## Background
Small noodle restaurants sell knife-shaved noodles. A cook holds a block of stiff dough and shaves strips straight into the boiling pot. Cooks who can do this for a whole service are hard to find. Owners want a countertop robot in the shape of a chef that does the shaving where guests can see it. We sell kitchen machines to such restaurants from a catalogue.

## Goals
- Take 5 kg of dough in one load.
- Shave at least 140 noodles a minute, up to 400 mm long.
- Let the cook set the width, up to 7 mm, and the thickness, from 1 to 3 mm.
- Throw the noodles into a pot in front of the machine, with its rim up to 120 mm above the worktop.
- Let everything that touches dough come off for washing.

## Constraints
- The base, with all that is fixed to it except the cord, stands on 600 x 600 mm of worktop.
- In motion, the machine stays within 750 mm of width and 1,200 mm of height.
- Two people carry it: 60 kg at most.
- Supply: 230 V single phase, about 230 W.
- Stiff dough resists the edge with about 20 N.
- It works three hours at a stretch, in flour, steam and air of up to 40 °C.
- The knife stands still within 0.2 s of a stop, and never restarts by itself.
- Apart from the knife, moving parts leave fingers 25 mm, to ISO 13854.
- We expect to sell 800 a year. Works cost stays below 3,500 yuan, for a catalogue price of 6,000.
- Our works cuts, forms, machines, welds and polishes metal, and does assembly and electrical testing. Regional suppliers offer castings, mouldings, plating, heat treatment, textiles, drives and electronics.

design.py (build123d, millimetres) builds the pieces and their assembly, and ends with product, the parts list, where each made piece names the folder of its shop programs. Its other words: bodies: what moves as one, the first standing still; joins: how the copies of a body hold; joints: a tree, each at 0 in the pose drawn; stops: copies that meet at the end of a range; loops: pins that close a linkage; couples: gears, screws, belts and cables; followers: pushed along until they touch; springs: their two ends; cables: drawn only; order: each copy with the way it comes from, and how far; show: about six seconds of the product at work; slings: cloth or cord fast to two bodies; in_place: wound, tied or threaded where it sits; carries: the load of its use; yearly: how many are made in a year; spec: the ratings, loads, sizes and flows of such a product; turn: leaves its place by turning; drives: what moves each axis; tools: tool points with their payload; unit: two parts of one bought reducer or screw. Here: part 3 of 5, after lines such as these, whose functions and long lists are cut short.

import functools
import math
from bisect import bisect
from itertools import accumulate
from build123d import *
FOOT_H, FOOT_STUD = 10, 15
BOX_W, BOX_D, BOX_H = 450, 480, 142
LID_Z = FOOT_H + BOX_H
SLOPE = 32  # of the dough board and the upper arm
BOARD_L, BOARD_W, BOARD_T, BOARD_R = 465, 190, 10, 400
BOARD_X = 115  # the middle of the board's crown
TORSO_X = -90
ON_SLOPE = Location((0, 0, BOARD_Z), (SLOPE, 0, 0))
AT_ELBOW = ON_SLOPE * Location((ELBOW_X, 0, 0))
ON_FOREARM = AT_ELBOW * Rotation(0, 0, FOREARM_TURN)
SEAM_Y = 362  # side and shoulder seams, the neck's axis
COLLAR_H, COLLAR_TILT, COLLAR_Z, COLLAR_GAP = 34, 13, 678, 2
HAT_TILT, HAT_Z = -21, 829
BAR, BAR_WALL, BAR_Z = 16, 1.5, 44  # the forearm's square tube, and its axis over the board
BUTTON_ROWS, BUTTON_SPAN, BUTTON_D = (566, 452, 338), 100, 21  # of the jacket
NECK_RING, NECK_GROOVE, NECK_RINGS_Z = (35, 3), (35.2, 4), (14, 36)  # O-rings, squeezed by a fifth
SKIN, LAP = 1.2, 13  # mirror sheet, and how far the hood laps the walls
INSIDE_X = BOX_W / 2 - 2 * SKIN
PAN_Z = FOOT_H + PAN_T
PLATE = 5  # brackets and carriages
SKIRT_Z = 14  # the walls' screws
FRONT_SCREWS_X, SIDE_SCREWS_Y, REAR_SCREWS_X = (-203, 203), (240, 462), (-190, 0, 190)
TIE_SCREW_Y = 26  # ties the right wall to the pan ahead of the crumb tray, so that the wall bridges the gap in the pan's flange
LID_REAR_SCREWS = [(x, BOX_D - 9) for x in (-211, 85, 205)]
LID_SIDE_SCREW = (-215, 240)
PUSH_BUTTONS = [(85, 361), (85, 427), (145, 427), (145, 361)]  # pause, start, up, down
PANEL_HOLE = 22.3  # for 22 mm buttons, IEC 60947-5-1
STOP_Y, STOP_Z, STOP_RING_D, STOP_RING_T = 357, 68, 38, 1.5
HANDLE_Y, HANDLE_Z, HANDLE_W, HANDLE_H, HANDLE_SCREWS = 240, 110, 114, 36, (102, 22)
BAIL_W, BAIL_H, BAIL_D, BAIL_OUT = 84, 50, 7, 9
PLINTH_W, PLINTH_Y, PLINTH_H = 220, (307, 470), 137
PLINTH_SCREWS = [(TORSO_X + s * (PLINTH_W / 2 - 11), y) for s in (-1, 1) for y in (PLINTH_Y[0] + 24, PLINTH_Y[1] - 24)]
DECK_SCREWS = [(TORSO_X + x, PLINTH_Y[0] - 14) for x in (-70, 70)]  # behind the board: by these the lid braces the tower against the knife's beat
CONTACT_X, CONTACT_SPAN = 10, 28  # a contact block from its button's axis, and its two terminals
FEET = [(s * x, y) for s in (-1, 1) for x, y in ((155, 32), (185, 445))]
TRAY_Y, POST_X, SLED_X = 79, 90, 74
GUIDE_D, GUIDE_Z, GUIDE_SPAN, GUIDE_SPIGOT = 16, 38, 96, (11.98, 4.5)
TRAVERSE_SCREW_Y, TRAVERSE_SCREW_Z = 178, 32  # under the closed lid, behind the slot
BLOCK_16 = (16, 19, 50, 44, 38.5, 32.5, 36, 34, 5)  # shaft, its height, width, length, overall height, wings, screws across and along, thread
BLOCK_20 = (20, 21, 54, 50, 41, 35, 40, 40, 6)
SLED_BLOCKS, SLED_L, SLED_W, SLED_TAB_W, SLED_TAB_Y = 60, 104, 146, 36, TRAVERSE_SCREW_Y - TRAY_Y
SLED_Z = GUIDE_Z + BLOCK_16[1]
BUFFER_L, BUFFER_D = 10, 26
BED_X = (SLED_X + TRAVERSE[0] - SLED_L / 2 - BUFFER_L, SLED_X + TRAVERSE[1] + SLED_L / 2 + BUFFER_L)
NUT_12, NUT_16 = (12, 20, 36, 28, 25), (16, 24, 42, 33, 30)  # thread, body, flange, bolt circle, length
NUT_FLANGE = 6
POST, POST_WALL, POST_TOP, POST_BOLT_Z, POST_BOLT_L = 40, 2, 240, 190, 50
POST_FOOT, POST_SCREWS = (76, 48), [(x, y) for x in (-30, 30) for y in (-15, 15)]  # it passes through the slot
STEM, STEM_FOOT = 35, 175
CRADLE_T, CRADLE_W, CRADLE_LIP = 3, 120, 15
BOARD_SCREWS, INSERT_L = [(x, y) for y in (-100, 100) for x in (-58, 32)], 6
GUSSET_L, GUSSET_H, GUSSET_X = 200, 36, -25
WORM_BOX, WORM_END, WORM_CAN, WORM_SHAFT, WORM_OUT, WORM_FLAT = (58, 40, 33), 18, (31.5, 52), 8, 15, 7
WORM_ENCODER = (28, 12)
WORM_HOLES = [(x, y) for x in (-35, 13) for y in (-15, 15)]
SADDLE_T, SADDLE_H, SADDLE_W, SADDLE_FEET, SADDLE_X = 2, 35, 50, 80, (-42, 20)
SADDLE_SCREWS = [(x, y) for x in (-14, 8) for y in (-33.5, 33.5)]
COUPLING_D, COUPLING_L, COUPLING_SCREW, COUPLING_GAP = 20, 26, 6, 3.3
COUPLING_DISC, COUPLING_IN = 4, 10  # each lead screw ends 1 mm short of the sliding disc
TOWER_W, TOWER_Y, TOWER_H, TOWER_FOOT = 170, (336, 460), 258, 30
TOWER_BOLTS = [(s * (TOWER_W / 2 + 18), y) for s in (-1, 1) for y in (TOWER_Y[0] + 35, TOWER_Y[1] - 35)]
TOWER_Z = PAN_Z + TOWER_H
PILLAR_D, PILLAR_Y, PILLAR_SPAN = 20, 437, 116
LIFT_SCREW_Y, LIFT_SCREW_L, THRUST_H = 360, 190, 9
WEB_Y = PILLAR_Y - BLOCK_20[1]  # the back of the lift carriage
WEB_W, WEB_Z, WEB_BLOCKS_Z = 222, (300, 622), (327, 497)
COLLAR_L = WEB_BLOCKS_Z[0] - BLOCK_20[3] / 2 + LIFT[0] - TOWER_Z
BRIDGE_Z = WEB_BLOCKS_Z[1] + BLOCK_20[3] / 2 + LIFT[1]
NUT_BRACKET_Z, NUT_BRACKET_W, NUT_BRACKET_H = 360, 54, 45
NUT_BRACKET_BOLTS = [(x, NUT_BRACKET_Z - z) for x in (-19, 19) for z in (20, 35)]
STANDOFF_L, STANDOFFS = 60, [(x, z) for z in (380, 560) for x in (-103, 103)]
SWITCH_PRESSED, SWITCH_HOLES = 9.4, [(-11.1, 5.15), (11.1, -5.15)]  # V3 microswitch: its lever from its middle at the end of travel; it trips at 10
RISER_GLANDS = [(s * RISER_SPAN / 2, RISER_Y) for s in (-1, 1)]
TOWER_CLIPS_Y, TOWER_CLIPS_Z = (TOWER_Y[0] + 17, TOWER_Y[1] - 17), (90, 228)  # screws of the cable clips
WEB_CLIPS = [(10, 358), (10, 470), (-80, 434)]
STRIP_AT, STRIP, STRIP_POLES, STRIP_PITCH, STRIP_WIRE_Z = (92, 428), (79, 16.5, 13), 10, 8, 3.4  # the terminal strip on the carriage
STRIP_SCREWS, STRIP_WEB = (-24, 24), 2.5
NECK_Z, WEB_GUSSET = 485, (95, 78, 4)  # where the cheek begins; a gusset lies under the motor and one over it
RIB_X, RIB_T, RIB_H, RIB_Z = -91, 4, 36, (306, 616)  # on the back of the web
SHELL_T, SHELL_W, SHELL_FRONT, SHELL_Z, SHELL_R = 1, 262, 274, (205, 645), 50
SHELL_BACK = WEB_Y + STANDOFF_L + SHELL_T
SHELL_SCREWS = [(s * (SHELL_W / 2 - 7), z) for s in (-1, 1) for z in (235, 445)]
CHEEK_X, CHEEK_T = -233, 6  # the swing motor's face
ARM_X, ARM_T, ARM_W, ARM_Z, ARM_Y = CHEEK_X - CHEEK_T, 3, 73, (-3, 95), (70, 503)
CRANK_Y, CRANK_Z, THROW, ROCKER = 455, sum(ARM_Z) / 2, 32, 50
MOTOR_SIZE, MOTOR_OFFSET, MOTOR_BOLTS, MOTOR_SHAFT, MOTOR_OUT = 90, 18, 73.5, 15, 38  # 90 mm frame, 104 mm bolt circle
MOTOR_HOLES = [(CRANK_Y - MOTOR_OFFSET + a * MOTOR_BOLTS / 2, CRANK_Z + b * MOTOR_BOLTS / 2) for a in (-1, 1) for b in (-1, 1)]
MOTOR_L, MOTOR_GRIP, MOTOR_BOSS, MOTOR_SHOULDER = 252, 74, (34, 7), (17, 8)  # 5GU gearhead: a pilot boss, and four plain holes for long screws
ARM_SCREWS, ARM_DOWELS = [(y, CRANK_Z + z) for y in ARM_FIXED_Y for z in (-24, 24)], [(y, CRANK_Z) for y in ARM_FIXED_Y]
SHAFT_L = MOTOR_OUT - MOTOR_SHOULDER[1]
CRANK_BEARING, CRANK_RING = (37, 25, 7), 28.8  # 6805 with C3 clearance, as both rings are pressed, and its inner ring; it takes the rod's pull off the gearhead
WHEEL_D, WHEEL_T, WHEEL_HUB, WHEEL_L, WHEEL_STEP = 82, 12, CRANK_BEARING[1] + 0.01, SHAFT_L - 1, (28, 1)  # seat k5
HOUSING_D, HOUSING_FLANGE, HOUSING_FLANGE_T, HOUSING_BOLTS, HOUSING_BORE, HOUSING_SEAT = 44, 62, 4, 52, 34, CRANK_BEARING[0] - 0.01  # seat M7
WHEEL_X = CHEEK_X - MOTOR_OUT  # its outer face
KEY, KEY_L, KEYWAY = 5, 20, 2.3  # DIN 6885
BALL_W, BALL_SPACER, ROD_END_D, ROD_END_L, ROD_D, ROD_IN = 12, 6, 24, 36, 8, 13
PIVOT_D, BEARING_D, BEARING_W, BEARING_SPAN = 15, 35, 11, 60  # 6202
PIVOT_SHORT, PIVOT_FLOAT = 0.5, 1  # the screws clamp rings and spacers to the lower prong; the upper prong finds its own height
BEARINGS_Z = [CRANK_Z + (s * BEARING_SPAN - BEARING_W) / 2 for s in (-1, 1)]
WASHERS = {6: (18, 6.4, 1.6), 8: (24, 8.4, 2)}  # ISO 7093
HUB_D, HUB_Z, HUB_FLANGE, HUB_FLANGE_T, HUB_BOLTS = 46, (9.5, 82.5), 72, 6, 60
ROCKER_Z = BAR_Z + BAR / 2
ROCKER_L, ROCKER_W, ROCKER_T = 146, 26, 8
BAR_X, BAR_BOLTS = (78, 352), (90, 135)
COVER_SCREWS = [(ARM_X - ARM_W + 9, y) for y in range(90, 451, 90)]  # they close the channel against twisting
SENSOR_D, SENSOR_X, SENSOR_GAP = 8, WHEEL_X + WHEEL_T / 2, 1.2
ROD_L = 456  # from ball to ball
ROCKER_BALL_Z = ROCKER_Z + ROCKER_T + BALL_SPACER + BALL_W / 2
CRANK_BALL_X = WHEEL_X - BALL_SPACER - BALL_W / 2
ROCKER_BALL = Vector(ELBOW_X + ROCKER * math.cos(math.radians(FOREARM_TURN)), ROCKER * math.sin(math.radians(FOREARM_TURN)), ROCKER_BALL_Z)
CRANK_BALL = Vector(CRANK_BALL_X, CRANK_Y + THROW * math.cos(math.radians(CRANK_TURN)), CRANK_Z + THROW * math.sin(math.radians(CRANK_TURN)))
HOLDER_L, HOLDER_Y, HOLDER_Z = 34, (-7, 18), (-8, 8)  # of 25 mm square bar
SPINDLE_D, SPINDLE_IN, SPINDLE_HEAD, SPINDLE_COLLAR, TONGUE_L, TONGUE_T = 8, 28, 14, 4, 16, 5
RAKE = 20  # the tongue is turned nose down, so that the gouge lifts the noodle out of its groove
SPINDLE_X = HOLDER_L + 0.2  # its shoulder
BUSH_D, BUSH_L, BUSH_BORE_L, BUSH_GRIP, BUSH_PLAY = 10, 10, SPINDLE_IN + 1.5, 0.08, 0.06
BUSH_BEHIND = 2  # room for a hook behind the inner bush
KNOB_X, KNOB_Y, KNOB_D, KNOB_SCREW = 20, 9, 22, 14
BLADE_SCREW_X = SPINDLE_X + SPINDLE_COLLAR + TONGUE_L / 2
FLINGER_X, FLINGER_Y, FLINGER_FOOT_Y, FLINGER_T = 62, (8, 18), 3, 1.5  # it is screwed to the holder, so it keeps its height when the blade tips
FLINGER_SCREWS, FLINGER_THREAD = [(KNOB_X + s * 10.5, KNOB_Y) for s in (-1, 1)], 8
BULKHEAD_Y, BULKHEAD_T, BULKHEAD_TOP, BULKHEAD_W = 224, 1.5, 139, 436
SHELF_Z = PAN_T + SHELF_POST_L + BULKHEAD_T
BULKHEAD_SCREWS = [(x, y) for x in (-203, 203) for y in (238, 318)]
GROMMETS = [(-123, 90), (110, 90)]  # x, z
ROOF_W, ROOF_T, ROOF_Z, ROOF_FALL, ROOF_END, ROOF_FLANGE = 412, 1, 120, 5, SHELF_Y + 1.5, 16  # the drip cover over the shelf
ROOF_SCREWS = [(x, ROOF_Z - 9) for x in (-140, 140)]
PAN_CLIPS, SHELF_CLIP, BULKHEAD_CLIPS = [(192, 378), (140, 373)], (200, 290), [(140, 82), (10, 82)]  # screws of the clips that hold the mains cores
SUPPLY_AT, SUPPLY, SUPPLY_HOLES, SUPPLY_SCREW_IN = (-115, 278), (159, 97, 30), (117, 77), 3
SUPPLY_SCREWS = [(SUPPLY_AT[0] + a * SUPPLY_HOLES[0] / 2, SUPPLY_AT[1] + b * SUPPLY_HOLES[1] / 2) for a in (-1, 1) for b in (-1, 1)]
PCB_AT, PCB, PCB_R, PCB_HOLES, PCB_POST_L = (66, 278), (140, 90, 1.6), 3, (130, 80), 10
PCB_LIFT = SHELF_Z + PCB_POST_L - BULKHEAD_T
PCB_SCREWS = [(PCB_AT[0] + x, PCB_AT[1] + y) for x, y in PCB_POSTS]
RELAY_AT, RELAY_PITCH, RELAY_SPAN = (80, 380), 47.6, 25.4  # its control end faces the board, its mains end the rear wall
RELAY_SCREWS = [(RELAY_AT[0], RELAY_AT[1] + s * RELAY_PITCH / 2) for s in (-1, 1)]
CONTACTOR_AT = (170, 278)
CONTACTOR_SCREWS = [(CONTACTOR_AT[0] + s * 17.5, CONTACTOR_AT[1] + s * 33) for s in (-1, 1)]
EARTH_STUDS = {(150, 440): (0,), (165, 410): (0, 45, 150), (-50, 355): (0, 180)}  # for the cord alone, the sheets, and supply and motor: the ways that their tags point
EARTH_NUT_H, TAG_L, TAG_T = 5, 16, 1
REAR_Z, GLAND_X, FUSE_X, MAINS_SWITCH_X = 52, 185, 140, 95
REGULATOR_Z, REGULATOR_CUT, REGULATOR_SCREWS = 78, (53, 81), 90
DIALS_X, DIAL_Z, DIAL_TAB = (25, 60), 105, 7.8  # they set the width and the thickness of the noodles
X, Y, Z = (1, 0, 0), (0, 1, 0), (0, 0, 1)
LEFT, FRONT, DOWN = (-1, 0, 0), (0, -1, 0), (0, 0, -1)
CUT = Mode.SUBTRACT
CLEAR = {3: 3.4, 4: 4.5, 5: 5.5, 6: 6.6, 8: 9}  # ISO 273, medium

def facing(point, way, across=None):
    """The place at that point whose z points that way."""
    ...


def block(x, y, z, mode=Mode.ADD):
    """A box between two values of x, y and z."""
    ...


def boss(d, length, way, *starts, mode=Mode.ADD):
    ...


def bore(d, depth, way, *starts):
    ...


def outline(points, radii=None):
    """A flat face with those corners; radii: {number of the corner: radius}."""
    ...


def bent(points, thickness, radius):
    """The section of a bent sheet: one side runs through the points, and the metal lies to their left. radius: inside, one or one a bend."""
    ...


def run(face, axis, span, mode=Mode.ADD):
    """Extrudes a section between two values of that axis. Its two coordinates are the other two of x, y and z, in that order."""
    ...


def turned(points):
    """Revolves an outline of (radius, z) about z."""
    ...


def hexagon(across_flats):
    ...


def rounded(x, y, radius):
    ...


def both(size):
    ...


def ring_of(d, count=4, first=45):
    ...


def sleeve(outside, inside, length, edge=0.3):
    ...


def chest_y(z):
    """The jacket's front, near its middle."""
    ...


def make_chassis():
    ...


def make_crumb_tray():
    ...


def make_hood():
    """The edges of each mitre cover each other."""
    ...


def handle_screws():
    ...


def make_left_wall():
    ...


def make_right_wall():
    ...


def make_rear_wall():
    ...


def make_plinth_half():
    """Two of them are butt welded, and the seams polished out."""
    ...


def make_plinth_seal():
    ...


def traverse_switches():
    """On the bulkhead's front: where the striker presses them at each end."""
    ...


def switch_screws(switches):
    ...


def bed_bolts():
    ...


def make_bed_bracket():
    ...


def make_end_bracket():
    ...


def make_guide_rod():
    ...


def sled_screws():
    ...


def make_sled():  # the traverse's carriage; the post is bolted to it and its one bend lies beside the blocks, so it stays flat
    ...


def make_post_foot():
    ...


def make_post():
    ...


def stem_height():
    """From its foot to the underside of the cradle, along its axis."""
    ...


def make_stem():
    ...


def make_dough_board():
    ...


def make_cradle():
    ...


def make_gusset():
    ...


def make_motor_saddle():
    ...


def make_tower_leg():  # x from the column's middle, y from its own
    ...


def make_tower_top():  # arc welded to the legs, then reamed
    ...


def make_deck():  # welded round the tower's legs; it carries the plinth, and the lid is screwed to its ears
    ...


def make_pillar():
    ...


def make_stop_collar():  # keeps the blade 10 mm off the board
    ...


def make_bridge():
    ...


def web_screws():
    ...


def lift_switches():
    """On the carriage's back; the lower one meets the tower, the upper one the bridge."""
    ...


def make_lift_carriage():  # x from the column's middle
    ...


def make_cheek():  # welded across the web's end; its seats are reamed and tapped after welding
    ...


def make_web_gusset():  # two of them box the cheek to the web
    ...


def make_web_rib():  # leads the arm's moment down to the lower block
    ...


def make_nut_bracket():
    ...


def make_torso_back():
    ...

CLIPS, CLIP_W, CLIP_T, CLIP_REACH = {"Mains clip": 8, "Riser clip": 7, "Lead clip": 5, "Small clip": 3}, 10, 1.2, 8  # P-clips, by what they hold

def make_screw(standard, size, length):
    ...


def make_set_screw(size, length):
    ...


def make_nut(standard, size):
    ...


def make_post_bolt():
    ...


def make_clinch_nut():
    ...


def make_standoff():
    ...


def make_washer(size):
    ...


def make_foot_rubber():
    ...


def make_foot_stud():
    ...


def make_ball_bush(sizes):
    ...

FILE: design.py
def make_flanged_bush(shaft, outside, flange, flange_t):
    with BuildPart() as bush:
        turned([(shaft / 2 + 0.02, -flange_t), (flange / 2, -flange_t), (flange / 2, 0), (outside / 2, 0), (outside / 2, 8 - flange_t), (shaft / 2 + 0.02, 8 - flange_t)])
    return bush.part


def make_lead_nut(sizes):
    thread, body, flange, circle, length = sizes
    with BuildPart() as nut:
        turned([(thread / 2 + 0.05, 0), (flange / 2, 0), (flange / 2, NUT_FLANGE), (body / 2, NUT_FLANGE), (body / 2, length), (thread / 2 + 0.05, length)])
        bore(4, NUT_FLANGE, Z, *[(x, y, 0) for x, y in ring_of(circle)])
    return nut.part


def drive_end(end):
    """The end of a lead screw that goes into the coupling, with a flat for its set screw."""
    block((WORM_FLAT - WORM_SHAFT / 2, WORM_SHAFT), both(WORM_SHAFT), (end, end + COUPLING_IN), CUT)


def make_traverse_screw():
    """z from the outer face of the driven end's bracket."""
    start, end, tip = PLATE + 2.3, PLATE + BED_X[1] - BED_X[0] - 2.3, -COUPLING_GAP - COUPLING_IN
    with BuildPart() as screw:
        turned([(0, tip), (4, tip), (4, start), (NUT_12[0] / 2, start), (NUT_12[0] / 2, end), (4, end), (4, end + 10), (0, end + 10)])
        drive_end(tip)
    return screw.part


def make_lift_screw():
    """z from the underside of the tower's top."""
    shoulder, tip = PLATE + THRUST_H, -COUPLING_GAP - COUPLING_IN
    with BuildPart() as screw:
        turned([(0, tip), (4, tip), (4, -COUPLING_GAP), (5, -COUPLING_GAP), (5, shoulder), (NUT_16[0] / 2, shoulder), (NUT_16[0] / 2, shoulder + LIFT_SCREW_L), (0, shoulder + LIFT_SCREW_L)])
        drive_end(tip)
    return screw.part


def coupling_screws():
    return [(COUPLING_D / 2, 0, z) for z in (COUPLING_SCREW, COUPLING_L - COUPLING_SCREW)]


def make_coupling():
    """Two hubs, and the sliding disc between them."""
    with BuildPart() as coupling:
        add(sleeve(COUPLING_D, WORM_SHAFT, COUPLING_L, 0.5))
        bore(COUPLING_D, COUPLING_DISC, Z, (0, 0, (COUPLING_L - COUPLING_DISC) / 2))
        boss(COUPLING_D - 1, COUPLING_DISC, Z, (0, 0, (COUPLING_L - COUPLING_DISC) / 2))
        bore(4, COUPLING_D / 2, LEFT, *coupling_screws())
    return coupling.part


def make_thrust_seat():
    return sleeve(24, 11, 2.7)


def make_thrust_race():
    """Balls, cage and shaft washer."""
    with BuildPart() as race:
        turned([(6, 2.7), (11, 2.7), (11, 6.3), (12, 6.3), (12, THRUST_H), (5, THRUST_H), (5, 6.3), (6, 6.3)])
    return race.part


def make_worm_motor():
    (long, wide, high), (can, can_l) = WORM_BOX, WORM_CAN
    back = WORM_END - long - can_l
    with BuildPart() as motor:
        run(rounded((WORM_END - long, WORM_END), both(wide), 3), Z, (-high, 0))
        boss(can, can_l, X, (back, 0, -high / 2))
        boss(13, 1, Z, (0, 0, 0))
        boss(*WORM_ENCODER, LEFT, (back, 0, -high / 2))
        bore(WORM_SHAFT + 0.1, high - 2, DOWN, (0, 0, 1))
        bore(4, 6, DOWN, *[(x, y, 0) for x, y in WORM_HOLES])
    return motor.part


def make_worm_shaft():
    with BuildPart() as shaft:
        boss(WORM_SHAFT, WORM_OUT + 29, Z, (0, 0, -29))
        block((WORM_FLAT - WORM_SHAFT / 2, WORM_SHAFT), both(WORM_SHAFT), (WORM_OUT - 12, WORM_OUT), CUT)
    return shaft.part


def make_swing_motor():
    """z along the shaft from the gearhead's face, x toward the shaft from the motor's axis."""
    frame = rounded([x - MOTOR_OFFSET for x in both(MOTOR_SIZE)], both(MOTOR_SIZE), 7)
    with BuildPart() as motor:
        run(frame, Z, (-65, 0))  # gearhead
        boss(MOTOR_SIZE - 4, 140, DOWN, (-MOTOR_OFFSET, 0, -65))
        run(frame, Z, (-MOTOR_GRIP, -66))  # the motor's flange
        boss(MOTOR_BOSS[0] - 0.04, MOTOR_BOSS[1], Z, (0, 0, 0))
        boss(MOTOR_SIZE, MOTOR_L - 166, Z, (-MOTOR_OFFSET, 0, -MOTOR_L))  # cowl over brake and fan
        bore(16, 6, Z, *[(x - MOTOR_OFFSET, y, -MOTOR_L) for x, y in ring_of(56, 8)])  # air inlet
        for k in range(12):
            with Locations(Location((-MOTOR_OFFSET, 0, -122), (0, 0, 15 * k))):
                Box(MOTOR_SIZE, 2.5, 84)  # cooling fins
        block((-MOTOR_OFFSET - 22, -MOTOR_OFFSET + 22), (38, 68), (-150, -100))  # terminal box
        bore(MOTOR_SHOULDER[0] + 0.1, 31 + MOTOR_BOSS[1], DOWN, (0, 0, MOTOR_BOSS[1]))
        bore(6.5, MOTOR_GRIP, DOWN, *[(y - CRANK_Y, z - CRANK_Z, 0) for y, z in MOTOR_HOLES])
    return motor.part


def key_shape(mode):
    """z along the shaft from its end; the key lies on x."""
    run(rounded(both(KEY), (1, 1 + KEY_L), KEY / 2 - 0.01), X, (MOTOR_SHAFT / 2 - 3, MOTOR_SHAFT / 2 + 2), mode)


def make_swing_shaft():
    with BuildPart() as shaft:
        boss(MOTOR_SHAFT, SHAFT_L, Z, (0, 0, 0))
        boss(MOTOR_SHOULDER[0], MOTOR_SHOULDER[1] + 30, Z, (0, 0, SHAFT_L))
        chamfer(shaft.faces().sort_by(Axis.Z)[0].edges(), 0.5)
        key_shape(CUT)
    return shaft.part


def make_key():
    with BuildPart() as key:
        key_shape(Mode.ADD)
    return key.part

def make_rod_end():
    """The ball's bore on y, the shank along -z."""
    with BuildPart() as body:
        boss(ROD_END_D, 9, Y, (0, -4.5, 0))
        fillet(body.edges().filter_by(GeomType.CIRCLE), 1.35)
        boss(12.5, ROD_END_L - 9.5, Z, (0, 0, -ROD_END_L))
        run(hexagon(14), Z, (-ROD_END_L, 5 - ROD_END_L))
        bore(ROD_D, 16, Z, (0, 0, -ROD_END_L))
        bore(17.7, 0.45, Y, (0, -4.5, 0), (0, 4.05, 0))
        Sphere(7.97, mode=CUT)
    return body.part


def make_rod_ball():
    with BuildPart() as ball:
        Sphere(7.94)
        Box(16, 16, BALL_W, mode=Mode.INTERSECT)
        bore(8, BALL_W, Z, (0, 0, -BALL_W / 2))
    return ball.part


def make_bearing_inner():
    return sleeve(21.4, PIVOT_D, BEARING_W, 0)


def make_bearing_outer():
    with BuildPart() as ring:
        add(sleeve(BEARING_D, 21.5, BEARING_W, 0))
        bore(29.5, 0.4, Z, (0, 0, 0), (0, 0, BEARING_W - 0.4))
    return ring.part


def make_crank_inner_ring():
    return sleeve(CRANK_RING, *CRANK_BEARING[1:], 0)


def make_crank_outer_ring():
    outside, _, wide = CRANK_BEARING
    with BuildPart() as ring:
        add(sleeve(outside, CRANK_RING + 0.1, wide, 0))
        bore(outside - 3.4, 0.3, Z, (0, 0, 0), (0, 0, wide - 0.3))
    return ring.part


def make_buffer():
    return sleeve(BUFFER_D, GUIDE_D - 0.5, BUFFER_L, 1)


def make_spindle_bush():
    return sleeve(BUSH_D + BUSH_GRIP, SPINDLE_D + BUSH_GRIP + BUSH_PLAY, BUSH_L)  # as sold; its bore closes by the grip when it is pressed in


def make_insert():
    with BuildPart() as insert:
        turned([(1.5, -INSERT_L), (2, -INSERT_L), (2, 0), (1.5, 0)])
    return insert.part


def make_neck_ring():
    with BuildPart() as ring:
        Torus(sum(NECK_RING) / 2, NECK_RING[1] / 2)
    return ring.part


def make_thumb_screw():
    """z from its tip."""
    with BuildPart() as knob:
        boss(5, KNOB_SCREW, Z, (0, 0, 0))
        boss(10, 3, Z, (0, 0, KNOB_SCREW))
        boss(KNOB_D, 8, Z, (0, 0, KNOB_SCREW + 3))
        bore(6, 8, Z, *[(x, y, KNOB_SCREW + 3) for x, y in ring_of(KNOB_D + 3, 7)])
        fillet(knob.faces().sort_by(Axis.Z)[-1].edges(), 1)
    return knob.part


def make_sensor():
    """z from its face."""
    with BuildPart() as sensor:
        boss(SENSOR_D, 30, Z, (0, 0, 0))
    return sensor.part


def make_switch_body():
    with BuildPart() as body:
        run(rounded(both(27.8), both(15.9), 1), Z, (0, 10.3))
        for z in ((0, 2.4), (7.9, 10.3)):
            block((-13, -10), (7, 9.15), z)  # ears
        bore(1.6, 8.3, Z, (-11.5, 8.2, 1))
        bore(3.1, 10.3, Z, *[(x, y, 0) for x, y in SWITCH_HOLES])
        block((-9.25, -8.75), (-15.95, -7), (2.75, 7.55))  # terminals
        for y in (4.5, -1.5):
            block((13, 21.9), (y - 0.25, y + 0.25), (2.75, 7.55))
    return body.part


def make_switch_lever():
    with BuildPart() as lever:
        boss(1.4, 8.1, Z, (-11.5, 8.2, 1.1))
        with Locations(Location((-11.5, 8.2, 5.15), (0, 0, 6.9))):
            with Locations((13, 0.65, 0)):
                Box(26, 0.5, 4.4)
    return lever.part


def make_button_barrel():
    with BuildPart() as barrel:
        turned([(0, -22), (11, -22), (11, 0), (14.75, 0), (14.75, 9.5), (13.5, 11), (11.4, 11), (11.4, 2), (0, 2)])
    return barrel.part


def make_button_cap():
    with BuildPart() as cap:
        boss(22.5, 5, Z, (0, 0, 6))
        fillet(cap.faces().sort_by(Axis.Z)[-1].edges(), 0.8)
    return cap.part


def make_button_tag():
    with BuildPart() as tag:
        run(outline([(-34, -15), (15.5, -15), (15.5, 15), (-34, 15)], {0: 2, 1: 14.5, 2: 14.5, 3: 2}), Z, (0, 2))
        bore(PANEL_HOLE, 2, Z, (0, 0, 0))
        block((-32, -18), both(26), (1, 2), CUT)  # takes the legend
    return tag.part


def make_panel_nut(thread, outside):
    with BuildPart() as nut:
        boss(outside, 5, Z, (0, 0, 0))
        bore(thread, 5, Z, (0, 0, 0))
        bore(3, 5, Z, *[(x, y, 0) for x, y in ring_of(outside + 1, 8)])
    return nut.part


def contact_block(top, bottom, sides):
    with BuildPart() as contacts:
        run(rounded(both(30), both(30), 2), Z, (top - 12, top))
        bore(22, 6, DOWN, (0, 0, top))
        for x in (side * CONTACT_X for side in sides):
            block((x - 5, x + 5), both(40), (bottom, top - 12))
            bore(6, 3, Z, *[(x, y, bottom) for y in both(CONTACT_SPAN)])
    return contacts.part


def make_button_contacts():
    return contact_block(-16, -52, (-1,))


def make_stop_body():
    with BuildPart() as body:
        turned([(0, -22), (11, -22), (11, 0), (14.75, 0), (14.75, 9.5), (13.5, 11), (9.1, 11), (9.1, 0), (0, 0)])
    return body.part


def make_stop_head():
    with BuildPart() as head:
        revolve(Plane.XZ * outline([(0, 5), (9, 5), (9, 20), (13, 20), (13, 26), (20, 28), (20, 36), (12, 39), (11, 38.4), (9, 38.4), (8, 39), (0, 39)], {6: 3}), Axis.Z)
    return head.part


def make_stop_ring():
    return sleeve(STOP_RING_D, PANEL_HOLE, STOP_RING_T)


def make_stop_contacts():
    return contact_block(-16, -47, (-1, 1))


def make_handle_plate():
    """On the wall at z = 0, y up; the bail swings in its rolled knuckle."""
    with BuildPart() as plate:
        run(rounded(both(HANDLE_W), both(HANDLE_H), 5), Z, (0, 1.5))
        run(outline([(-9, 1), (9, 1), (9, BAIL_OUT + 6), (-9, BAIL_OUT + 6)], {2: 6, 3: 6}), X, both(BAIL_W - BAIL_D - 12))
        bore(BAIL_D + 0.4, BAIL_W, X, (-BAIL_W / 2, 0, BAIL_OUT))
        for x in both(BAIL_W):
            block((x - 5, x + 5), (BAIL_D / 2, BAIL_D / 2 + 2), (1, BAIL_OUT + 5))  # stops the bail level
        bore(CLEAR[4], 1.5, Z, *[(x, y, 0) for x in both(HANDLE_SCREWS[0]) for y in both(HANDLE_SCREWS[1])])
    return plate.part


def make_handle_bail():
    with BuildPart() as bail:
        path = rounded(both(BAIL_W), (-BAIL_H, 0), 6).outer_wire().moved(Location((0, 0, BAIL_OUT)))
        sweep(Face(Wire.make_circle(BAIL_D / 2, Plane(path @ 0, z_dir=path % 0))), path)
    return bail.part


def make_handle_grip():
    return sleeve(15, BAIL_D, BAIL_W - 14, 1.5)


def make_supply():
    long, wide, high = SUPPLY
    with BuildPart() as supply:
        block(both(long), both(wide), (0, high))
        block((long / 2 - 17, long / 2), both(wide), (8, high), CUT)
        block((long / 2 - 15, long / 2 - 2), both(68), (8, 20))  # L, N, earth, -V twice, +V twice
        with Locations((-8.5, 0, high)):
            with GridLocations(9, 9, 14, 9):
                Box(4, 4, 2, mode=CUT)
        bore(3, SUPPLY_SCREW_IN, Z, *[(x - SUPPLY_AT[0], y - SUPPLY_AT[1], 0) for x, y in SUPPLY_SCREWS])
    return supply.part


def make_relay():
    with BuildPart() as relay:
        run(rounded(both(60), both(45), 2), Z, (0, 23))
        for x in both(RELAY_PITCH):
            block((x - 6.2, x + 6.2), both(11), (3, 23), CUT)
            bore(CLEAR[4], 3, Z, (x, 0, 0))
            bore(9, 3, DOWN, *[(x, y, 23) for y in both(RELAY_SPAN)])
    return relay.part


def make_contactor():
    with BuildPart() as contactor:
        run(rounded(both(45), both(76), 3), Z, (0, 4))
        block(both(45), both(58), (4, 42))
        block(both(45), both(30), (42, 57))
        bore(8, 4, DOWN, *[(x, y, 42) for x in (-17, -8.5, 0, 8.5, 17) for y in both(44)])
        bore(CLEAR[4], 4, Z, *[(x - CONTACTOR_AT[0], y - CONTACTOR_AT[1], 0) for x, y in CONTACTOR_SCREWS])
    return contactor.part


def make_regulator():
    with BuildPart() as case:
        run(rounded(both(60), both(100), 3), Z, (0, 4))
        block(both(52), both(80), (-90, 0))
        block(both(19), (16, 29), (4, 7))  # run switch
        bore(CLEAR[4], 4, Z, *[(0, y, 0) for y in both(REGULATOR_SCREWS)])
        bore(6.1, 10, DOWN, (0, -14, 4))
    return case.part


def make_regulator_knob():
    with BuildPart() as knob:
        turned([(0, -5), (3, -5), (3, 4.5), (13, 4.5), (13, 8), (10, 9), (9, 21), (0, 21)])
        block((4, 13), both(1), (20.4, 21), CUT)
    return knob.part


def make_dial_body():
    """A 16 mm potentiometer; z from the back of the wall."""
    with BuildPart() as body:
        turned([(0, -8.5), (8.25, -8.5), (8.25, 0), (3.5, 0), (3.5, 7), (3.06, 7), (3.06, -0.5), (4.1, -0.5), (4.1, -1.5), (0, -1.5)])
        block(both(14), (-12.5, 0), (-3.3, -1.9))
        for x in (-5, 0, 5):
            block((x - 1.1, x + 1.1), (-17.5, 0), (-3.8, -3.3))  # lugs
        block((DIAL_TAB - 0.45, DIAL_TAB + 0.45), both(2.4), (-0.5, 1.5))
    return body.part


def make_dial_shaft():
    with BuildPart() as shaft:
        boss(6, 21.4, DOWN, (0, 0, 20))
        boss(8, 0.8, Z, (0, 0, -1.4))
        block(both(6), (1.5, 3), (10, 20), CUT)
    return shaft.part


def make_dial_nut():
    with BuildPart() as nut:
        run(hexagon(10), Z, (SKIN, SKIN + 2.5))
        bore(7, 2.5, Z, (0, 0, SKIN))
    return nut.part


def make_dial_knob():
    with BuildPart() as knob:
        turned([(8, 7.5), (10, 7.5), (10, 22.5), (9.2, 23.5), (0, 23.5), (0, 20.5), (3, 20.5), (3, 10), (8, 10)])
        block(both(6), (1.5, 3.5), (10, 20.5))
        bore(2.4, 13, Z, *[(x, y, 10.5) for x, y in ring_of(20.5, 20, 9)])
        block(both(1.2), (2, 8), (23.1, 23.5), CUT)
    return knob.part


def make_gland():
    with BuildPart() as gland:
        turned([(4, -8), (8, -8), (8, 0), (7.6, 0), (7.6, 5.5), (10.6, 5.5), (10.6, 19), (7.6, 25), (4, 25)])
        run(hexagon(19), Z, (0, 3.5))
        bore(8, 3.5, Z, (0, 0, 0))
    return gland.part


def make_fuse_holder():
    with BuildPart() as holder:
        turned([(0, -32), (5, -32), (5, -12), (6, -12), (6, 0), (8, 0), (8, 3), (6.5, 3), (6.5, 11), (0, 11)])
        block(both(9), both(1.2), (9.5, 11), CUT)
    return holder.part


def make_mains_switch():
    with BuildPart() as switch:
        block(both(21), both(15), (0, 2))
        block(both(19), both(12.7), (-11, 0))
        run(outline([(-8.3, 2), (8.3, 2), (8.3, 5.1), (0, 3.1), (-8.3, 3.1)]), Y, both(10))
        for x in both(7):
            block((x - 0.4, x + 0.4), both(4.8), (-17.1, -11))
    return switch.part


def make_switch_boot():
    with BuildPart() as boot:
        run(rounded(both(22), both(16), 2), Z, (-26, -2))
        block(both(18.5), both(12.3), (-24.5, -2), CUT)
        run(rounded(both(11), both(4), 1.9), Z, (-26, -24), CUT)
    return boot.part


def make_weld_tab():
    with BuildPart() as tab:
        run(bent([(0, 10), (0, 0), (10, 0)], 0.8, 0.8), Y, both(6.3))
    return tab.part


def make_grommet():
    with BuildPart() as grommet:
        turned([(5.5, -2), (9.5, -2), (9.5, 0), (8, 0), (8, BULKHEAD_T), (9.5, BULKHEAD_T), (9.5, BULKHEAD_T + 2), (5.5, BULKHEAD_T + 2)])
    return grommet.part


def make_mains_plug():
    """CEE 7/7; its face on z = 0, the cord along z."""
    with BuildPart() as plug:
        turned([(0, 0), (18.4, 0), (18.4, 17.5), (19.75, 17.5), (19.75, 21), (9, 38), (6, 38), (5, 62), (0, 62)])
        boss(4.8, 19, DOWN, *[(x, 0, 0) for x in both(19)])
    return plug.part


def make_earth_tag():
    with BuildPart() as tag:
        run(outline([(-5, -5), (TAG_L, -2.5), (TAG_L, 2.5), (-5, 5)], {0: 4, 3: 4}), Z, (0, TAG_T))
        bore(5.3, TAG_T, Z, (0, 0, 0))
    return tag.part


def clip_eye(d):
    """The middle of the loop, from the screw; the cable runs along y."""
    return Vector(d / 2 + CLIP_REACH, 0, d / 2 + CLIP_T)


def make_clip(d):
    start = clip_eye(d) - (0, CLIP_W / 2, 0)
    with BuildPart() as clip:
        run(outline([(-5, -CLIP_W / 2), (start.X, -CLIP_W / 2), (start.X, CLIP_W / 2), (-5, CLIP_W / 2)], {0: 4, 3: 4}), Z, (0, 2 * CLIP_T))
        boss(d + 2 * CLIP_T, CLIP_W, Y, start)
        bore(d, CLIP_W, Y, start)
        bore(4.4, 2 * CLIP_T, Z, (0, 0, 0))
    return clip.part


def strip_poles():
    return [STRIP_PITCH * (k - (STRIP_POLES - 1) / 2) for k in range(STRIP_POLES)]


def make_terminal_strip():
    long, wide, high = STRIP
    with BuildPart() as strip:
        block(both(long), both(wide), (0, 7))
        boss(5.5, high, Z, *[(x, y, 0) for x in strip_poles() for y in both(9)])
        bore(2.8, wide, Y, *[(x, -wide / 2, STRIP_WIRE_Z) for x in strip_poles()])
        for d, z in ((2.7, 0), (5.1, STRIP_WEB)):
            bore(d, high, Z, *[(x, 0, z) for x in STRIP_SCREWS])
    return strip.part


# ---------------------------------------------------------------- places
IN_BOX = Location((0, 0, FOOT_H))
ON_PAN = Location((0, 0, PAN_Z))
ON_SHELF = IN_BOX * Location((0, 0, SHELF_Z))
ON_COLUMN = Location((TORSO_X, 0, 0))
ON_SLED = IN_BOX * Location((SLED_X, TRAY_Y, SLED_Z))
AT_POST = ON_SLED * Location((POST_X - SLED_X, 0, PLATE))
AT_SLED_TAB = ON_SLED * Location((-SLED_L / 2, SLED_TAB_Y, TRAVERSE_SCREW_Z - SLED_Z))
ON_BOARD = ON_SLOPE * Location((BOARD_X, 0, 0))
TRAVERSE_DRIVE = IN_BOX * facing((BED_X[0] - PLATE, TRAVERSE_SCREW_Y, TRAVERSE_SCREW_Z), X, DOWN)  # z along the screw, away from its motor
LIFT_DRIVE = facing((TORSO_X, LIFT_SCREW_Y, TOWER_Z - PLATE), Z, FRONT)
DRIVES = [TRAVERSE_DRIVE, LIFT_DRIVE]
AT_MOTOR, AT_COUPLING = Location((0, 0, -SADDLE_H)), Location((0, 0, -COUPLING_GAP - COUPLING_L))
AT_NUT_BRACKET = Location((TORSO_X, LIFT_SCREW_Y, NUT_BRACKET_Z))
AT_SWING_MOTOR = ON_SLOPE * facing((CHEEK_X, CRANK_Y, CRANK_Z), LEFT, Y)
ON_CRANK = ON_SLOPE * facing((WHEEL_X, CRANK_Y, CRANK_Z), X, CRANK_BALL - Vector(CRANK_BALL_X, CRANK_Y, CRANK_Z))
AT_HOUSING = ON_SLOPE * facing((ARM_X - ARM_T, CRANK_Y, CRANK_Z), LEFT, Y)
AT_CRANK_BEARING = ON_CRANK * Location((0, 0, WHEEL_T + WHEEL_STEP[1]))
AT_STRIP = ON_COLUMN * facing((STRIP_AT[0], WEB_Y - PLATE, STRIP_AT[1]), FRONT, Z)
ROD_WAY = (CRANK_BALL - ROCKER_BALL).normalized()
ON_ROD = ON_SLOPE * facing(ROCKER_BALL, ROD_WAY, Vector(Z).cross(ROD_WAY))  # z toward the crank, y up
ON_CUTTER = ON_FOREARM * Location((BAR_X[1], 0, BAR_Z))
ON_SPINDLE = ON_CUTTER * Location((SPINDLE_X, 0, 0), (RAKE, 0, 0))
ON_TONGUE = ON_SPINDLE * Location((BLADE_SCREW_X - SPINDLE_X, 0, TONGUE_T / 2))
ON_HEAD = Location((TORSO_X, SEAM_Y, 0))
ON_HAT = Location((TORSO_X, SEAM_Y, HAT_Z), (HAT_TILT, 0, 0))
AT_STOP = IN_BOX * facing((INSIDE_X + SKIN + STOP_RING_T, STOP_Y, STOP_Z), X, Z)
UNDER_STOP = AT_STOP * Location((0, 0, -STOP_RING_T))
AT_REGULATOR = IN_BOX * facing((TORSO_X, BOX_D, REGULATOR_Z), Y, LEFT)
AT_GLAND, AT_FUSE, AT_MAINS_SWITCH = (IN_BOX * facing((x, BOX_D, REAR_Z), Y, X) for x in (GLAND_X, FUSE_X, MAINS_SWITCH_X))
DIALS = [IN_BOX * facing((x, BOX_D - SKIN, DIAL_Z), Y, LEFT) for x in DIALS_X]
AT_PLUG = facing((-60, BOX_D + 75, 19.75), X, Y)
HANDLES = [IN_BOX * facing((s * (INSIDE_X + SKIN), HANDLE_Y, HANDLE_Z), (s, 0, 0), (0, s, 0)) for s in (1, -1)]
BUTTONS = [Location((x, y, LID_Z + 2)) for x, y in PUSH_BUTTONS]
SWITCHES = [IN_BOX * at for at in traverse_switches()] + [ON_COLUMN * at for at in lift_switches()]
WELD_TABS = [IN_BOX * facing(*place) for place in (((INSIDE_X, 415, 70), LEFT, Z), ((160, BOX_D - SKIN, 100), FRONT, Z), ((190, 430, BOX_H - SKIN), DOWN, Y))]  # left wall, rear wall, hood
BEHIND_WALL = facing((0, 0, -SKIN), DOWN)
GUSSET_Y = TRAY_Y - STEM / 2
GUSSET_Z = FOOT_H + STEM_FOOT + stem_height() - STEM / 2 * math.tan(math.radians(SLOPE))


def spots(frame, way, points):
    return [frame * facing(point, way) for point in points]


def level(frame, way, z, points):
    return spots(frame, way, [(x, y, z) for x, y in points])


WORLD = Location()
PLACES = {
    "Foot": level(IN_BOX, Z, 0, FEET),
    "Foot nut": [ON_PAN * Location((x, y, z), (0, 0, 90)) for (x, y), z in zip(FEET, (0, PLATE, 0, 0))],
    "Bed bolt": level(ON_PAN, Z, PLATE, bed_bolts()),
    "Guide rod": spots(IN_BOX, X, [(BED_X[0] - GUIDE_SPIGOT[1], TRAY_Y + y, GUIDE_Z) for y in both(GUIDE_SPAN)]),
    **{name: [IN_BOX * facing((x + s * out, TRAY_Y + y, GUIDE_Z), (s, 0, 0)) for x, s in zip(BED_X, (-1, 1)) for y in both(GUIDE_SPAN)]
       for name, out in (("Guide washer", PLATE), ("Guide screw", PLATE + WASHERS[6][2]))},
    "Buffer": spots(IN_BOX, X, [(x, TRAY_Y + y, GUIDE_Z) for x in (BED_X[0], BED_X[1] - BUFFER_L) for y in both(GUIDE_SPAN)]),
    "Traverse bush": [IN_BOX * facing((x, TRAVERSE_SCREW_Y, TRAVERSE_SCREW_Z), (s, 0, 0)) for x, s in zip(BED_X, (-1, 1))],
    "Sled block": [ON_SLED * facing((x, y, 0), DOWN, Y) for x in both(SLED_BLOCKS) for y in both(GUIDE_SPAN)],
    "Sled screw": level(ON_SLED, Z, PLATE, sled_screws()),
    "Post screw": level(AT_POST, Z, PLATE, POST_SCREWS),
    "Lead nut screw": spots(AT_SLED_TAB, LEFT, [(0, y, z) for y, z in ring_of(NUT_12[3])]) + level(AT_NUT_BRACKET, Z, 0, ring_of(NUT_16[3])),
    "Motor saddle": [at * AT_MOTOR for at in DRIVES],
    "Saddle screw": [place for at in DRIVES for place in level(at, DOWN, -SADDLE_T, SADDLE_SCREWS)],
    "Worm motor screw": [place for at in DRIVES for place in level(at * AT_MOTOR, Z, SADDLE_T, WORM_HOLES)],
    "Coupling": [at * AT_COUPLING for at in DRIVES],
    "Coupling screw": [at * AT_COUPLING * facing((WORM_FLAT - WORM_SHAFT / 2 + 6, 0, z), X) for at in DRIVES for _, _, z in coupling_screws()],
    "Board screw": level(ON_BOARD, DOWN, -BOARD_T - CRADLE_T, BOARD_SCREWS),
    "Board insert": level(ON_BOARD, DOWN, -BOARD_T, BOARD_SCREWS),
    "Tower leg": [Location((TORSO_X, sum(TOWER_Y) / 2, PAN_Z), (0, 0, turn)) for turn in (0, 180)],
    "Tower bolt": level(IN_BOX * ON_COLUMN, DOWN, 0, TOWER_BOLTS),
    "Pillar": level(ON_PAN * ON_COLUMN, Z, 0, [(x, PILLAR_Y) for x in both(PILLAR_SPAN)]),
    "Pillar screw": [place for way, z in ((DOWN, FOOT_H), (Z, BRIDGE_Z + PLATE)) for place in level(ON_COLUMN, way, z, [(x, PILLAR_Y) for x in both(PILLAR_SPAN)])],
    "Stop collar": level(ON_COLUMN, Z, TOWER_Z, [(x, PILLAR_Y) for x in both(PILLAR_SPAN)]),
    "Collar screw": spots(ON_COLUMN, Y, [(x, PILLAR_Y + PILLAR_D / 2 + 6, TOWER_Z + COLLAR_L / 2) for x in both(PILLAR_SPAN)]),
    "Lift block": [ON_COLUMN * facing((x, WEB_Y, z), Y, X) for x in both(PILLAR_SPAN) for z in WEB_BLOCKS_Z],
    "Lift block screw": spots(ON_COLUMN, FRONT, [(x, WEB_Y - PLATE, z) for x, z in web_screws()]),
    "Nut bracket screw": spots(ON_COLUMN, FRONT, [(x, WEB_Y - 2 * PLATE, z) for x, z in NUT_BRACKET_BOLTS]),
    "Switch screw": [at * Location((0, 0, 10.3)) for at in switch_screws(SWITCHES[:2])],
    "Lift switch screw": [at * Location((0, 0, 10.3)) for at in switch_screws(SWITCHES[2:])],
    "Switch nut": [at * facing((0, 0, -wall), DOWN, X) for pair, wall in ((SWITCHES[:2], BULKHEAD_T), (SWITCHES[2:], PLATE)) for at in switch_screws(pair)],
    "Earth tab": WELD_TABS,
    "Riser gland": level(AT_NUT_BRACKET, Z, 0, RISER_GLANDS),
    "Neck ring": [ON_HEAD * Location((0, 0, SHELL_Z[1] + z)) for z in NECK_RINGS_Z],
    "Spindle bush": spots(ON_CUTTER, X, [(x, 0, 0) for x in (HOLDER_L - BUSH_BORE_L + BUSH_BEHIND, HOLDER_L - BUSH_L)]),
    "Flinger screw": level(ON_CUTTER, Z, HOLDER_Z[1] + FLINGER_T, FLINGER_SCREWS),
    "Standoff": spots(ON_COLUMN, Y, [(x, WEB_Y, z) for x, z in STANDOFFS]),
    "Standoff screw": spots(ON_COLUMN, FRONT, [(x, WEB_Y - PLATE, z) for x, z in STANDOFFS]),
    "Torso back screw": spots(ON_COLUMN, Y, [(x, SHELL_BACK + SHELL_T * (k > 1), z) for k, (x, z) in enumerate(STANDOFFS)]),
    "Torso front screw": spots(ON_COLUMN, FRONT, [(x, SHELL_FRONT, z) for x, z in SHELL_SCREWS]),
    "Torso clinch nut": spots(ON_COLUMN, Y, [(x, SHELL_FRONT + 2 * SHELL_T, z) for x, z in SHELL_SCREWS]),
    "Swing motor screw": spots(ON_SLOPE, X, [(CHEEK_X + MOTOR_GRIP, y, z) for y, z in MOTOR_HOLES]),
    "Web gusset": [Location((CHEEK_X, WEB_Y - PLATE, z)) for z in (NECK_Z, WEB_Z[1] - WEB_GUSSET[2])],
    "Arm screw": spots(ON_SLOPE, LEFT, [(ARM_X - ARM_T, y, z) for y, z in ARM_SCREWS]),
    "Arm dowel": spots(ON_SLOPE, LEFT, [(CHEEK_X - 0.5, y, z) for y, z in ARM_DOWELS]),
    "Eccentric screw": spots(ON_CRANK, FRONT, [(0, -MOTOR_SHAFT / 2 - 10, WHEEL_T / 2)]),
    "Housing screw": level(AT_HOUSING, Z, HOUSING_FLANGE_T, ring_of(HOUSING_BOLTS)),
    "Rod end": [ON_ROD * facing((0, 0, 0), DOWN, X), ON_SLOPE * facing(CRANK_BALL, ROD_WAY, Vector(X).cross(ROD_WAY))],
    "Rod ball": [ON_FOREARM * Location((ROCKER, 0, ROCKER_BALL_Z)), ON_CRANK * Location((THROW, 0, -BALL_SPACER - BALL_W / 2))],
    "Ball spacer": [ON_FOREARM * Location((ROCKER, 0, ROCKER_Z + ROCKER_T)), ON_CRANK * Location((THROW, 0, -BALL_SPACER))],
    "Rod nut": [ON_ROD * Location((0, 0, z)) for z in (ROD_END_L, ROD_L - ROD_END_L - 4)],
    "Bearing": level(AT_ELBOW, Z, BEARINGS_Z[0], [(0, 0)]) + level(AT_ELBOW, Z, BEARINGS_Z[1], [(0, 0)]),
    **{name: [AT_ELBOW * facing((0, 0, ARM_Z[0] - out), DOWN), AT_ELBOW * Location((0, 0, ARM_Z[1] + PIVOT_FLOAT + out))] for name, out in (("Pivot washer", 0), ("Pivot screw", WASHERS[8][2]))},
    "Rocker screw": level(ON_FOREARM, Z, ROCKER_Z + ROCKER_T, ring_of(HUB_BOLTS)),
    "Bar bolt": level(ON_FOREARM, Z, ROCKER_Z + ROCKER_T, [(x, 0) for x in BAR_BOLTS]),
    "Cover screw": level(ON_SLOPE, Z, ARM_Z[1] + SKIN, COVER_SCREWS) + level(ON_SLOPE, DOWN, ARM_Z[0] - SKIN, COVER_SCREWS),
    "Plinth half": [Location((TORSO_X, sum(PLINTH_Y) / 2, LID_Z - SKIN), (0, 0, turn)) for turn in (0, 180)],
    "Plinth screw": level(WORLD, Z, LID_Z, PLINTH_SCREWS),
    "Wall clinch nut": level(WORLD, DOWN, LID_Z - 2 * SKIN, [*LID_REAR_SCREWS, LID_SIDE_SCREW]) + level(AT_REGULATOR, DOWN, -SKIN, [(0, y) for y in both(REGULATOR_SCREWS)]),
    "Lid screw": level(WORLD, Z, LID_Z, [*LID_REAR_SCREWS, LID_SIDE_SCREW]),
    "Deck screw with thread lock": level(WORLD, Z, LID_Z, DECK_SCREWS),
    "Front screw": spots(IN_BOX, FRONT, [(x, 0, SKIRT_Z) for x in FRONT_SCREWS_X]),
    "Side screw": [IN_BOX * facing((s * (INSIDE_X + SKIN), y, SKIRT_Z), (s, 0, 0)) for s, ys in ((1, SIDE_SCREWS_Y), (-1, (*SIDE_SCREWS_Y, TIE_SCREW_Y))) for y in ys],
    "Rear screw": spots(IN_BOX, Y, [(x, BOX_D, SKIRT_Z) for x in REAR_SCREWS_X]),
    "Handle screw": [place for at in HANDLES for place in level(at, Z, 1.5, [(y - HANDLE_Y, z - HANDLE_Z) for y, z in handle_screws()])],
    "Regulator screw": level(AT_REGULATOR, Z, 4, [(0, y) for y in both(REGULATOR_SCREWS)]),
    "Shelf post": level(ON_PAN, Z, 0, BULKHEAD_SCREWS),
    "Bulkhead screw": level(ON_SHELF, Z, 0, BULKHEAD_SCREWS),
    "Grommet": spots(IN_BOX, Y, [(x, BULKHEAD_Y, z) for x, z in GROMMETS]),
    "Supply screw": level(ON_SHELF, DOWN, -BULKHEAD_T, SUPPLY_SCREWS),
    "Board standoff": level(ON_SHELF, Z, -BULKHEAD_T, PCB_SCREWS),
    "Control board screw": level(IN_BOX, Z, PCB_LIFT + PCB[2], PCB_SCREWS),
    "Relay screw": level(ON_PAN, Z, 3, RELAY_SCREWS),
    "Shelf clinch nut": level(ON_SHELF, DOWN, -BULKHEAD_T, [*CONTACTOR_SCREWS, SHELF_CLIP]) + spots(IN_BOX, FRONT, [(x, BULKHEAD_Y, z) for x, z in BULKHEAD_CLIPS]),
    "Drip cover nut": spots(IN_BOX, Y, [(x, BULKHEAD_Y + BULKHEAD_T + ROOF_T, z) for x, z in ROOF_SCREWS]),
    "Drip cover screw": spots(IN_BOX, FRONT, [(x, BULKHEAD_Y, z) for x, z in ROOF_SCREWS]),
    "Contactor screw": level(ON_SHELF, Z, 4, CONTACTOR_SCREWS),
    "Earth stud": level(IN_BOX, DOWN, 0, EARTH_STUDS),
    "Earth nut": level(ON_PAN, Z, 0, EARTH_STUDS) + [ON_PAN * Location((*at, EARTH_NUT_H + TAG_T * len(ways))) for at, ways in EARTH_STUDS.items()],
    "Earth tag": [ON_PAN * Location((*at, EARTH_NUT_H + TAG_T * k), (0, 0, way)) for at, ways in EARTH_STUDS.items() for k, way in enumerate(ways)],
    "Mains clip": [*(ON_PAN * facing((*at, 0), Z, way) for at, way in zip(PAN_CLIPS, (X, Y))), ON_SHELF * Location(SHELF_CLIP),
                   *(IN_BOX * facing((x, BULKHEAD_Y + BULKHEAD_T, z), Y, DOWN) for x, z in BULKHEAD_CLIPS)],

    "Riser clip": [ON_COLUMN * facing((s * (TOWER_W / 2 - PLATE), TOWER_CLIPS_Y[0], TOWER_CLIPS_Z[1]), (-s, 0, 0), FRONT) for s in (-1, 1)],
    "Lead clip": [*(ON_COLUMN * facing((TOWER_W / 2, y, TOWER_CLIPS_Z[0]), X, way) for y, way in zip(TOWER_CLIPS_Y, (Z, DOWN))),
                  *(ON_COLUMN * facing((x, WEB_Y, z), Y, LEFT) for x, z in WEB_CLIPS[:2])],
    "Small clip": [ON_COLUMN * facing((x, WEB_Y - PLATE, z), FRONT, DOWN) for x, z in WEB_CLIPS[2:]],
    "Strip screw": level(AT_STRIP, Z, STRIP_WEB, [(x, 0) for x in STRIP_SCREWS]),
    "Collar": [Location((TORSO_X, SEAM_Y, COLLAR_Z), (COLLAR_TILT, 0, turn)) for turn in (0, 180)],
    "Jacket button": spots(ON_COLUMN, FRONT, [(x, chest_y(z), z) for z in BUTTON_ROWS for x in both(BUTTON_SPAN)]),
}
PLACES.update({f"{name} screw": [at * Location((0, 0, 2 * CLIP_T)) for at in PLACES[name]] for name in CLIPS})
# The screws of the crank, the elbow, the cutter and the couplings go in with medium threadlocker
SCREWS = {
    "Bed bolt": ("ISO7380", 5, 10), "Guide screw": ("ISO7380", 6, 12), "Sled screw": ("ISO4762", 5, 14), "Lead nut screw": ("ISO7380", 4, 10), "Saddle screw": ("ISO4762", 4, 6),
    "Worm motor screw": ("ISO7380", 4, 6), "Board screw": ("ISO7380", 3, 8), "Tower bolt": ("ISO7380", 5, 10), "Pillar screw": ("ISO7380", 8, 16), "Post screw": ("ISO7380", 5, 10),
    "Lift block screw": ("ISO7380", 6, 16), "Nut bracket screw": ("ISO7380", 5, 10), "Switch screw": ("ISO4762", 3, 16), "Lift switch screw": ("ISO4762", 3, 20),
    "Standoff screw": ("ISO7380", 6, 16), "Torso back screw": ("ISO7380", 6, 12), "Torso front screw": ("ISO7380", 4, 8), "Spigot screw": ("ISO7380", 6, 16), "Arm screw": ("ISO7380", 5, 8),
    "Swing motor screw": ("ISO4762", 6, 80), "Crank pin": ("ISO4762", 8, 35), "Rocker pin": ("ISO4762", 8, 40), "Pivot screw": ("ISO7380", 8, 16), "Rocker screw": ("ISO7380", 5, 14),
    "Bar bolt": ("ISO4762", 5, 20), "Shank screw": ("ISO7380", 5, 12), "Blade screw": ("ISO7380", 5, 16), "Cover screw": ("ISO7380", 3, 6), "Plinth screw": ("ISO7045", 4, 8),
    "Lid screw": ("ISO7045", 4, 8), "Front screw": ("ISO7045", 4, 8), "Side screw": ("ISO7045", 4, 8), "Rear screw": ("ISO7045", 4, 8), "Handle screw": ("ISO7045", 4, 8),
    "Regulator screw": ("ISO7045", 4, 10), "Bulkhead screw": ("ISO7045", 4, 6), "Supply screw": ("ISO7045", 3, 4), "Control board screw": ("ISO7045", 3, 6),
    "Relay screw": ("ISO7045", 4, 8), "Contactor screw": ("ISO4762", 4, 8), "Earth stud": ("ISO7380", 5, 20), "Housing screw": ("ISO4762", 4, 12), "Flinger screw": ("ISO7380", 3, 8),
    "Deck screw with thread lock": ("ISO7380", 4, 8), "Drip cover screw": ("ISO7045", 4, 6), "Strip screw": ("ISO7045", 2.5, 8), **{f"{name} screw": ("ISO7045", 4, 6) for name in CLIPS},
}


def placed(name, piece=None):
    piece = piece or make_screw(*SCREWS[name])
    return [at * piece for at in PLACES[name]]


def at_each(places, piece):
    return [at * piece for at in places]


if __name__ == "__main__":
    assembly = Compound(children=[
        IN_BOX * make_chassis(),  # Chassis-1
        *placed("Foot", make_foot_stud()),  # Foot stud
        *placed("Foot", make_foot_rubber()),  # Foot
        *placed("Foot nut", make_nut("ISO4032", 6)),  # Foot nut
        ON_PAN * make_crumb_tray(),  # Crumb tray-1
        IN_BOX * make_hood(),  # Hood-1
        IN_BOX * make_left_wall(),  # Left wall-1
        IN_BOX * make_right_wall(),  # Right wall-1
        IN_BOX * make_rear_wall(),  # Rear wall-1
        *placed("Plinth half", make_plinth_half()),  # Plinth half
        PLACES["Plinth half"][0] * make_plinth_seal(),  # Plinth seal-1
        *placed("Wall clinch nut", make_clinch_nut()),  # Wall clinch nut
        *at_each(HANDLES, make_handle_plate()),  # Handle plate
        *at_each(HANDLES, make_handle_bail()),  # Handle bail
        *at_each([at * facing((7 - BAIL_W / 2, -BAIL_H, BAIL_OUT), X) for at in HANDLES], make_handle_grip()),  # Handle grip
        *at_each(BUTTONS, make_button_barrel()),  # Button barrel
        BUTTONS[0] * make_button_cap(),  # Red button-1
        *at_each(BUTTONS[1:], make_button_cap()),  # Green button
        *at_each([at * Location((0, 0, -2)) for at in BUTTONS], make_button_tag()),  # Button tag
        *at_each([at * Location((0, 0, -2)) * BEHIND_WALL for at in BUTTONS], make_panel_nut(22, 29)),  # Button nut
        *at_each(BUTTONS, make_button_contacts()),  # Button contacts
        AT_STOP * make_stop_body(),  # Stop body-1
        AT_STOP * make_stop_head(),  # Stop head-1
        UNDER_STOP * make_stop_ring(),  # Stop ring-1
        UNDER_STOP * BEHIND_WALL * make_panel_nut(22, 29),  # Stop nut-1
        AT_STOP * make_stop_contacts(),  # Stop contacts-1
        ON_PAN * Location((BED_X[0] - PLATE, 0, 0)) * make_bed_bracket(),  # Bed bracket-1
        ON_PAN * Location((BED_X[1] + PLATE, 0, 0)) * make_end_bracket(),  # End bracket-1
        *placed("Guide rod", make_guide_rod()),  # Guide rod
        *placed("Guide washer", make_washer(6)),  # Guide washer
        *placed("Buffer", make_buffer()),  # Buffer
        *placed("Traverse bush", make_flanged_bush(8, 12, 16, 2)),  # Traverse bush
        TRAVERSE_DRIVE * make_traverse_screw(),  # Traverse screw-1
        AT_SLED_TAB * facing((PLATE, 0, 0), X, Y) * make_lead_nut(NUT_12),  # Traverse nut-1
        TRAVERSE_DRIVE * AT_MOTOR * make_worm_motor(),  # Traverse motor-1
        TRAVERSE_DRIVE * AT_MOTOR * make_worm_shaft(),  # Traverse motor shaft-1
        *placed("Motor saddle", make_motor_saddle()),  # Motor saddle
        *placed("Coupling", make_coupling()),  # Coupling
        *placed("Coupling screw", make_set_screw(4, 6)),  # Coupling screw
        ON_SLED * make_sled(),  # Sled-1
        *placed("Sled block", make_ball_bush(BLOCK_16)),  # Sled block
        AT_POST * make_post_foot(),  # Post foot-1
        AT_POST * Location((0, 0, PLATE)) * make_post(),  # Post-1
        IN_BOX * Location((POST_X, TRAY_Y, STEM_FOOT)) * make_stem(),  # Stem-1
        IN_BOX * facing((POST_X + POST / 2, TRAY_Y, POST_BOLT_Z), X, Y) * make_nut("ISO4032", 8),  # Post nut-1
        IN_BOX * facing((POST_X - STEM / 2 + POST_WALL + POST_BOLT_L, TRAY_Y, POST_BOLT_Z), X, Z) * make_post_bolt(),  # Post bolt-1
        ON_BOARD * make_cradle(),  # Cradle-1
        Location((BOARD_X + GUSSET_X, GUSSET_Y, GUSSET_Z)) * make_gusset(),  # Gusset-1
        ON_BOARD * make_dough_board(),  # Dough board-1
        *placed("Board insert", make_insert()),  # Board insert
        *placed("Tower leg", make_tower_leg()),  # Tower leg
        Location((TORSO_X, 0, TOWER_Z)) * make_tower_top(),  # Tower top-1
        Location((TORSO_X, 0, LID_Z - SKIN)) * make_deck(),  # Deck-1
        *placed("Pillar", make_pillar()),  # Pillar
        *placed("Stop collar", make_stop_collar()),  # Stop collar
        *placed("Collar screw", make_set_screw(4, 6)),  # Collar screw
        Location((TORSO_X, PILLAR_Y, BRIDGE_Z)) * make_bridge(),  # Bridge-1
        LIFT_DRIVE * make_flanged_bush(10, 16, 22, 3),  # Lift bush-1
        LIFT_DRIVE * Location((0, 0, PLATE)) * make_thrust_seat(),  # Thrust seat-1
        LIFT_DRIVE * Location((0, 0, PLATE)) * make_thrust_race(),  # Thrust race-1
        LIFT_DRIVE * make_lift_screw(),  # Lift screw-1
        AT_NUT_BRACKET * facing((0, 0, -PLATE), DOWN, X) * make_lead_nut(NUT_16),  # Lift nut-1
        LIFT_DRIVE * AT_MOTOR * make_worm_motor(),  # Lift motor-1
        LIFT_DRIVE * AT_MOTOR * make_worm_shaft(),  # Lift motor shaft-1
        ON_COLUMN * make_lift_carriage(),  # Lift carriage-1
        ON_COLUMN * make_cheek(),  # Cheek-1
        *placed("Web gusset", make_web_gusset()),  # Web gusset
        ON_COLUMN * Location((RIB_X, WEB_Y, 0)) * make_web_rib(),  # Web rib-1
        AT_NUT_BRACKET * make_nut_bracket(),  # Nut bracket-1
        *placed("Riser gland", make_gland()),  # Riser gland
        *placed("Lift block", make_ball_bush(BLOCK_20)),  # Lift block
        *at_each(SWITCHES, make_switch_body()),  # Travel switch
        *at_each(SWITCHES, make_switch_lever()),  # Switch lever
        *placed("Switch nut", make_nut("ISO4032", 3)),  # Switch nut
        *placed("Standoff", make_standoff()),  # Standoff
        ON_COLUMN * make_torso_back(),  # Torso back-1
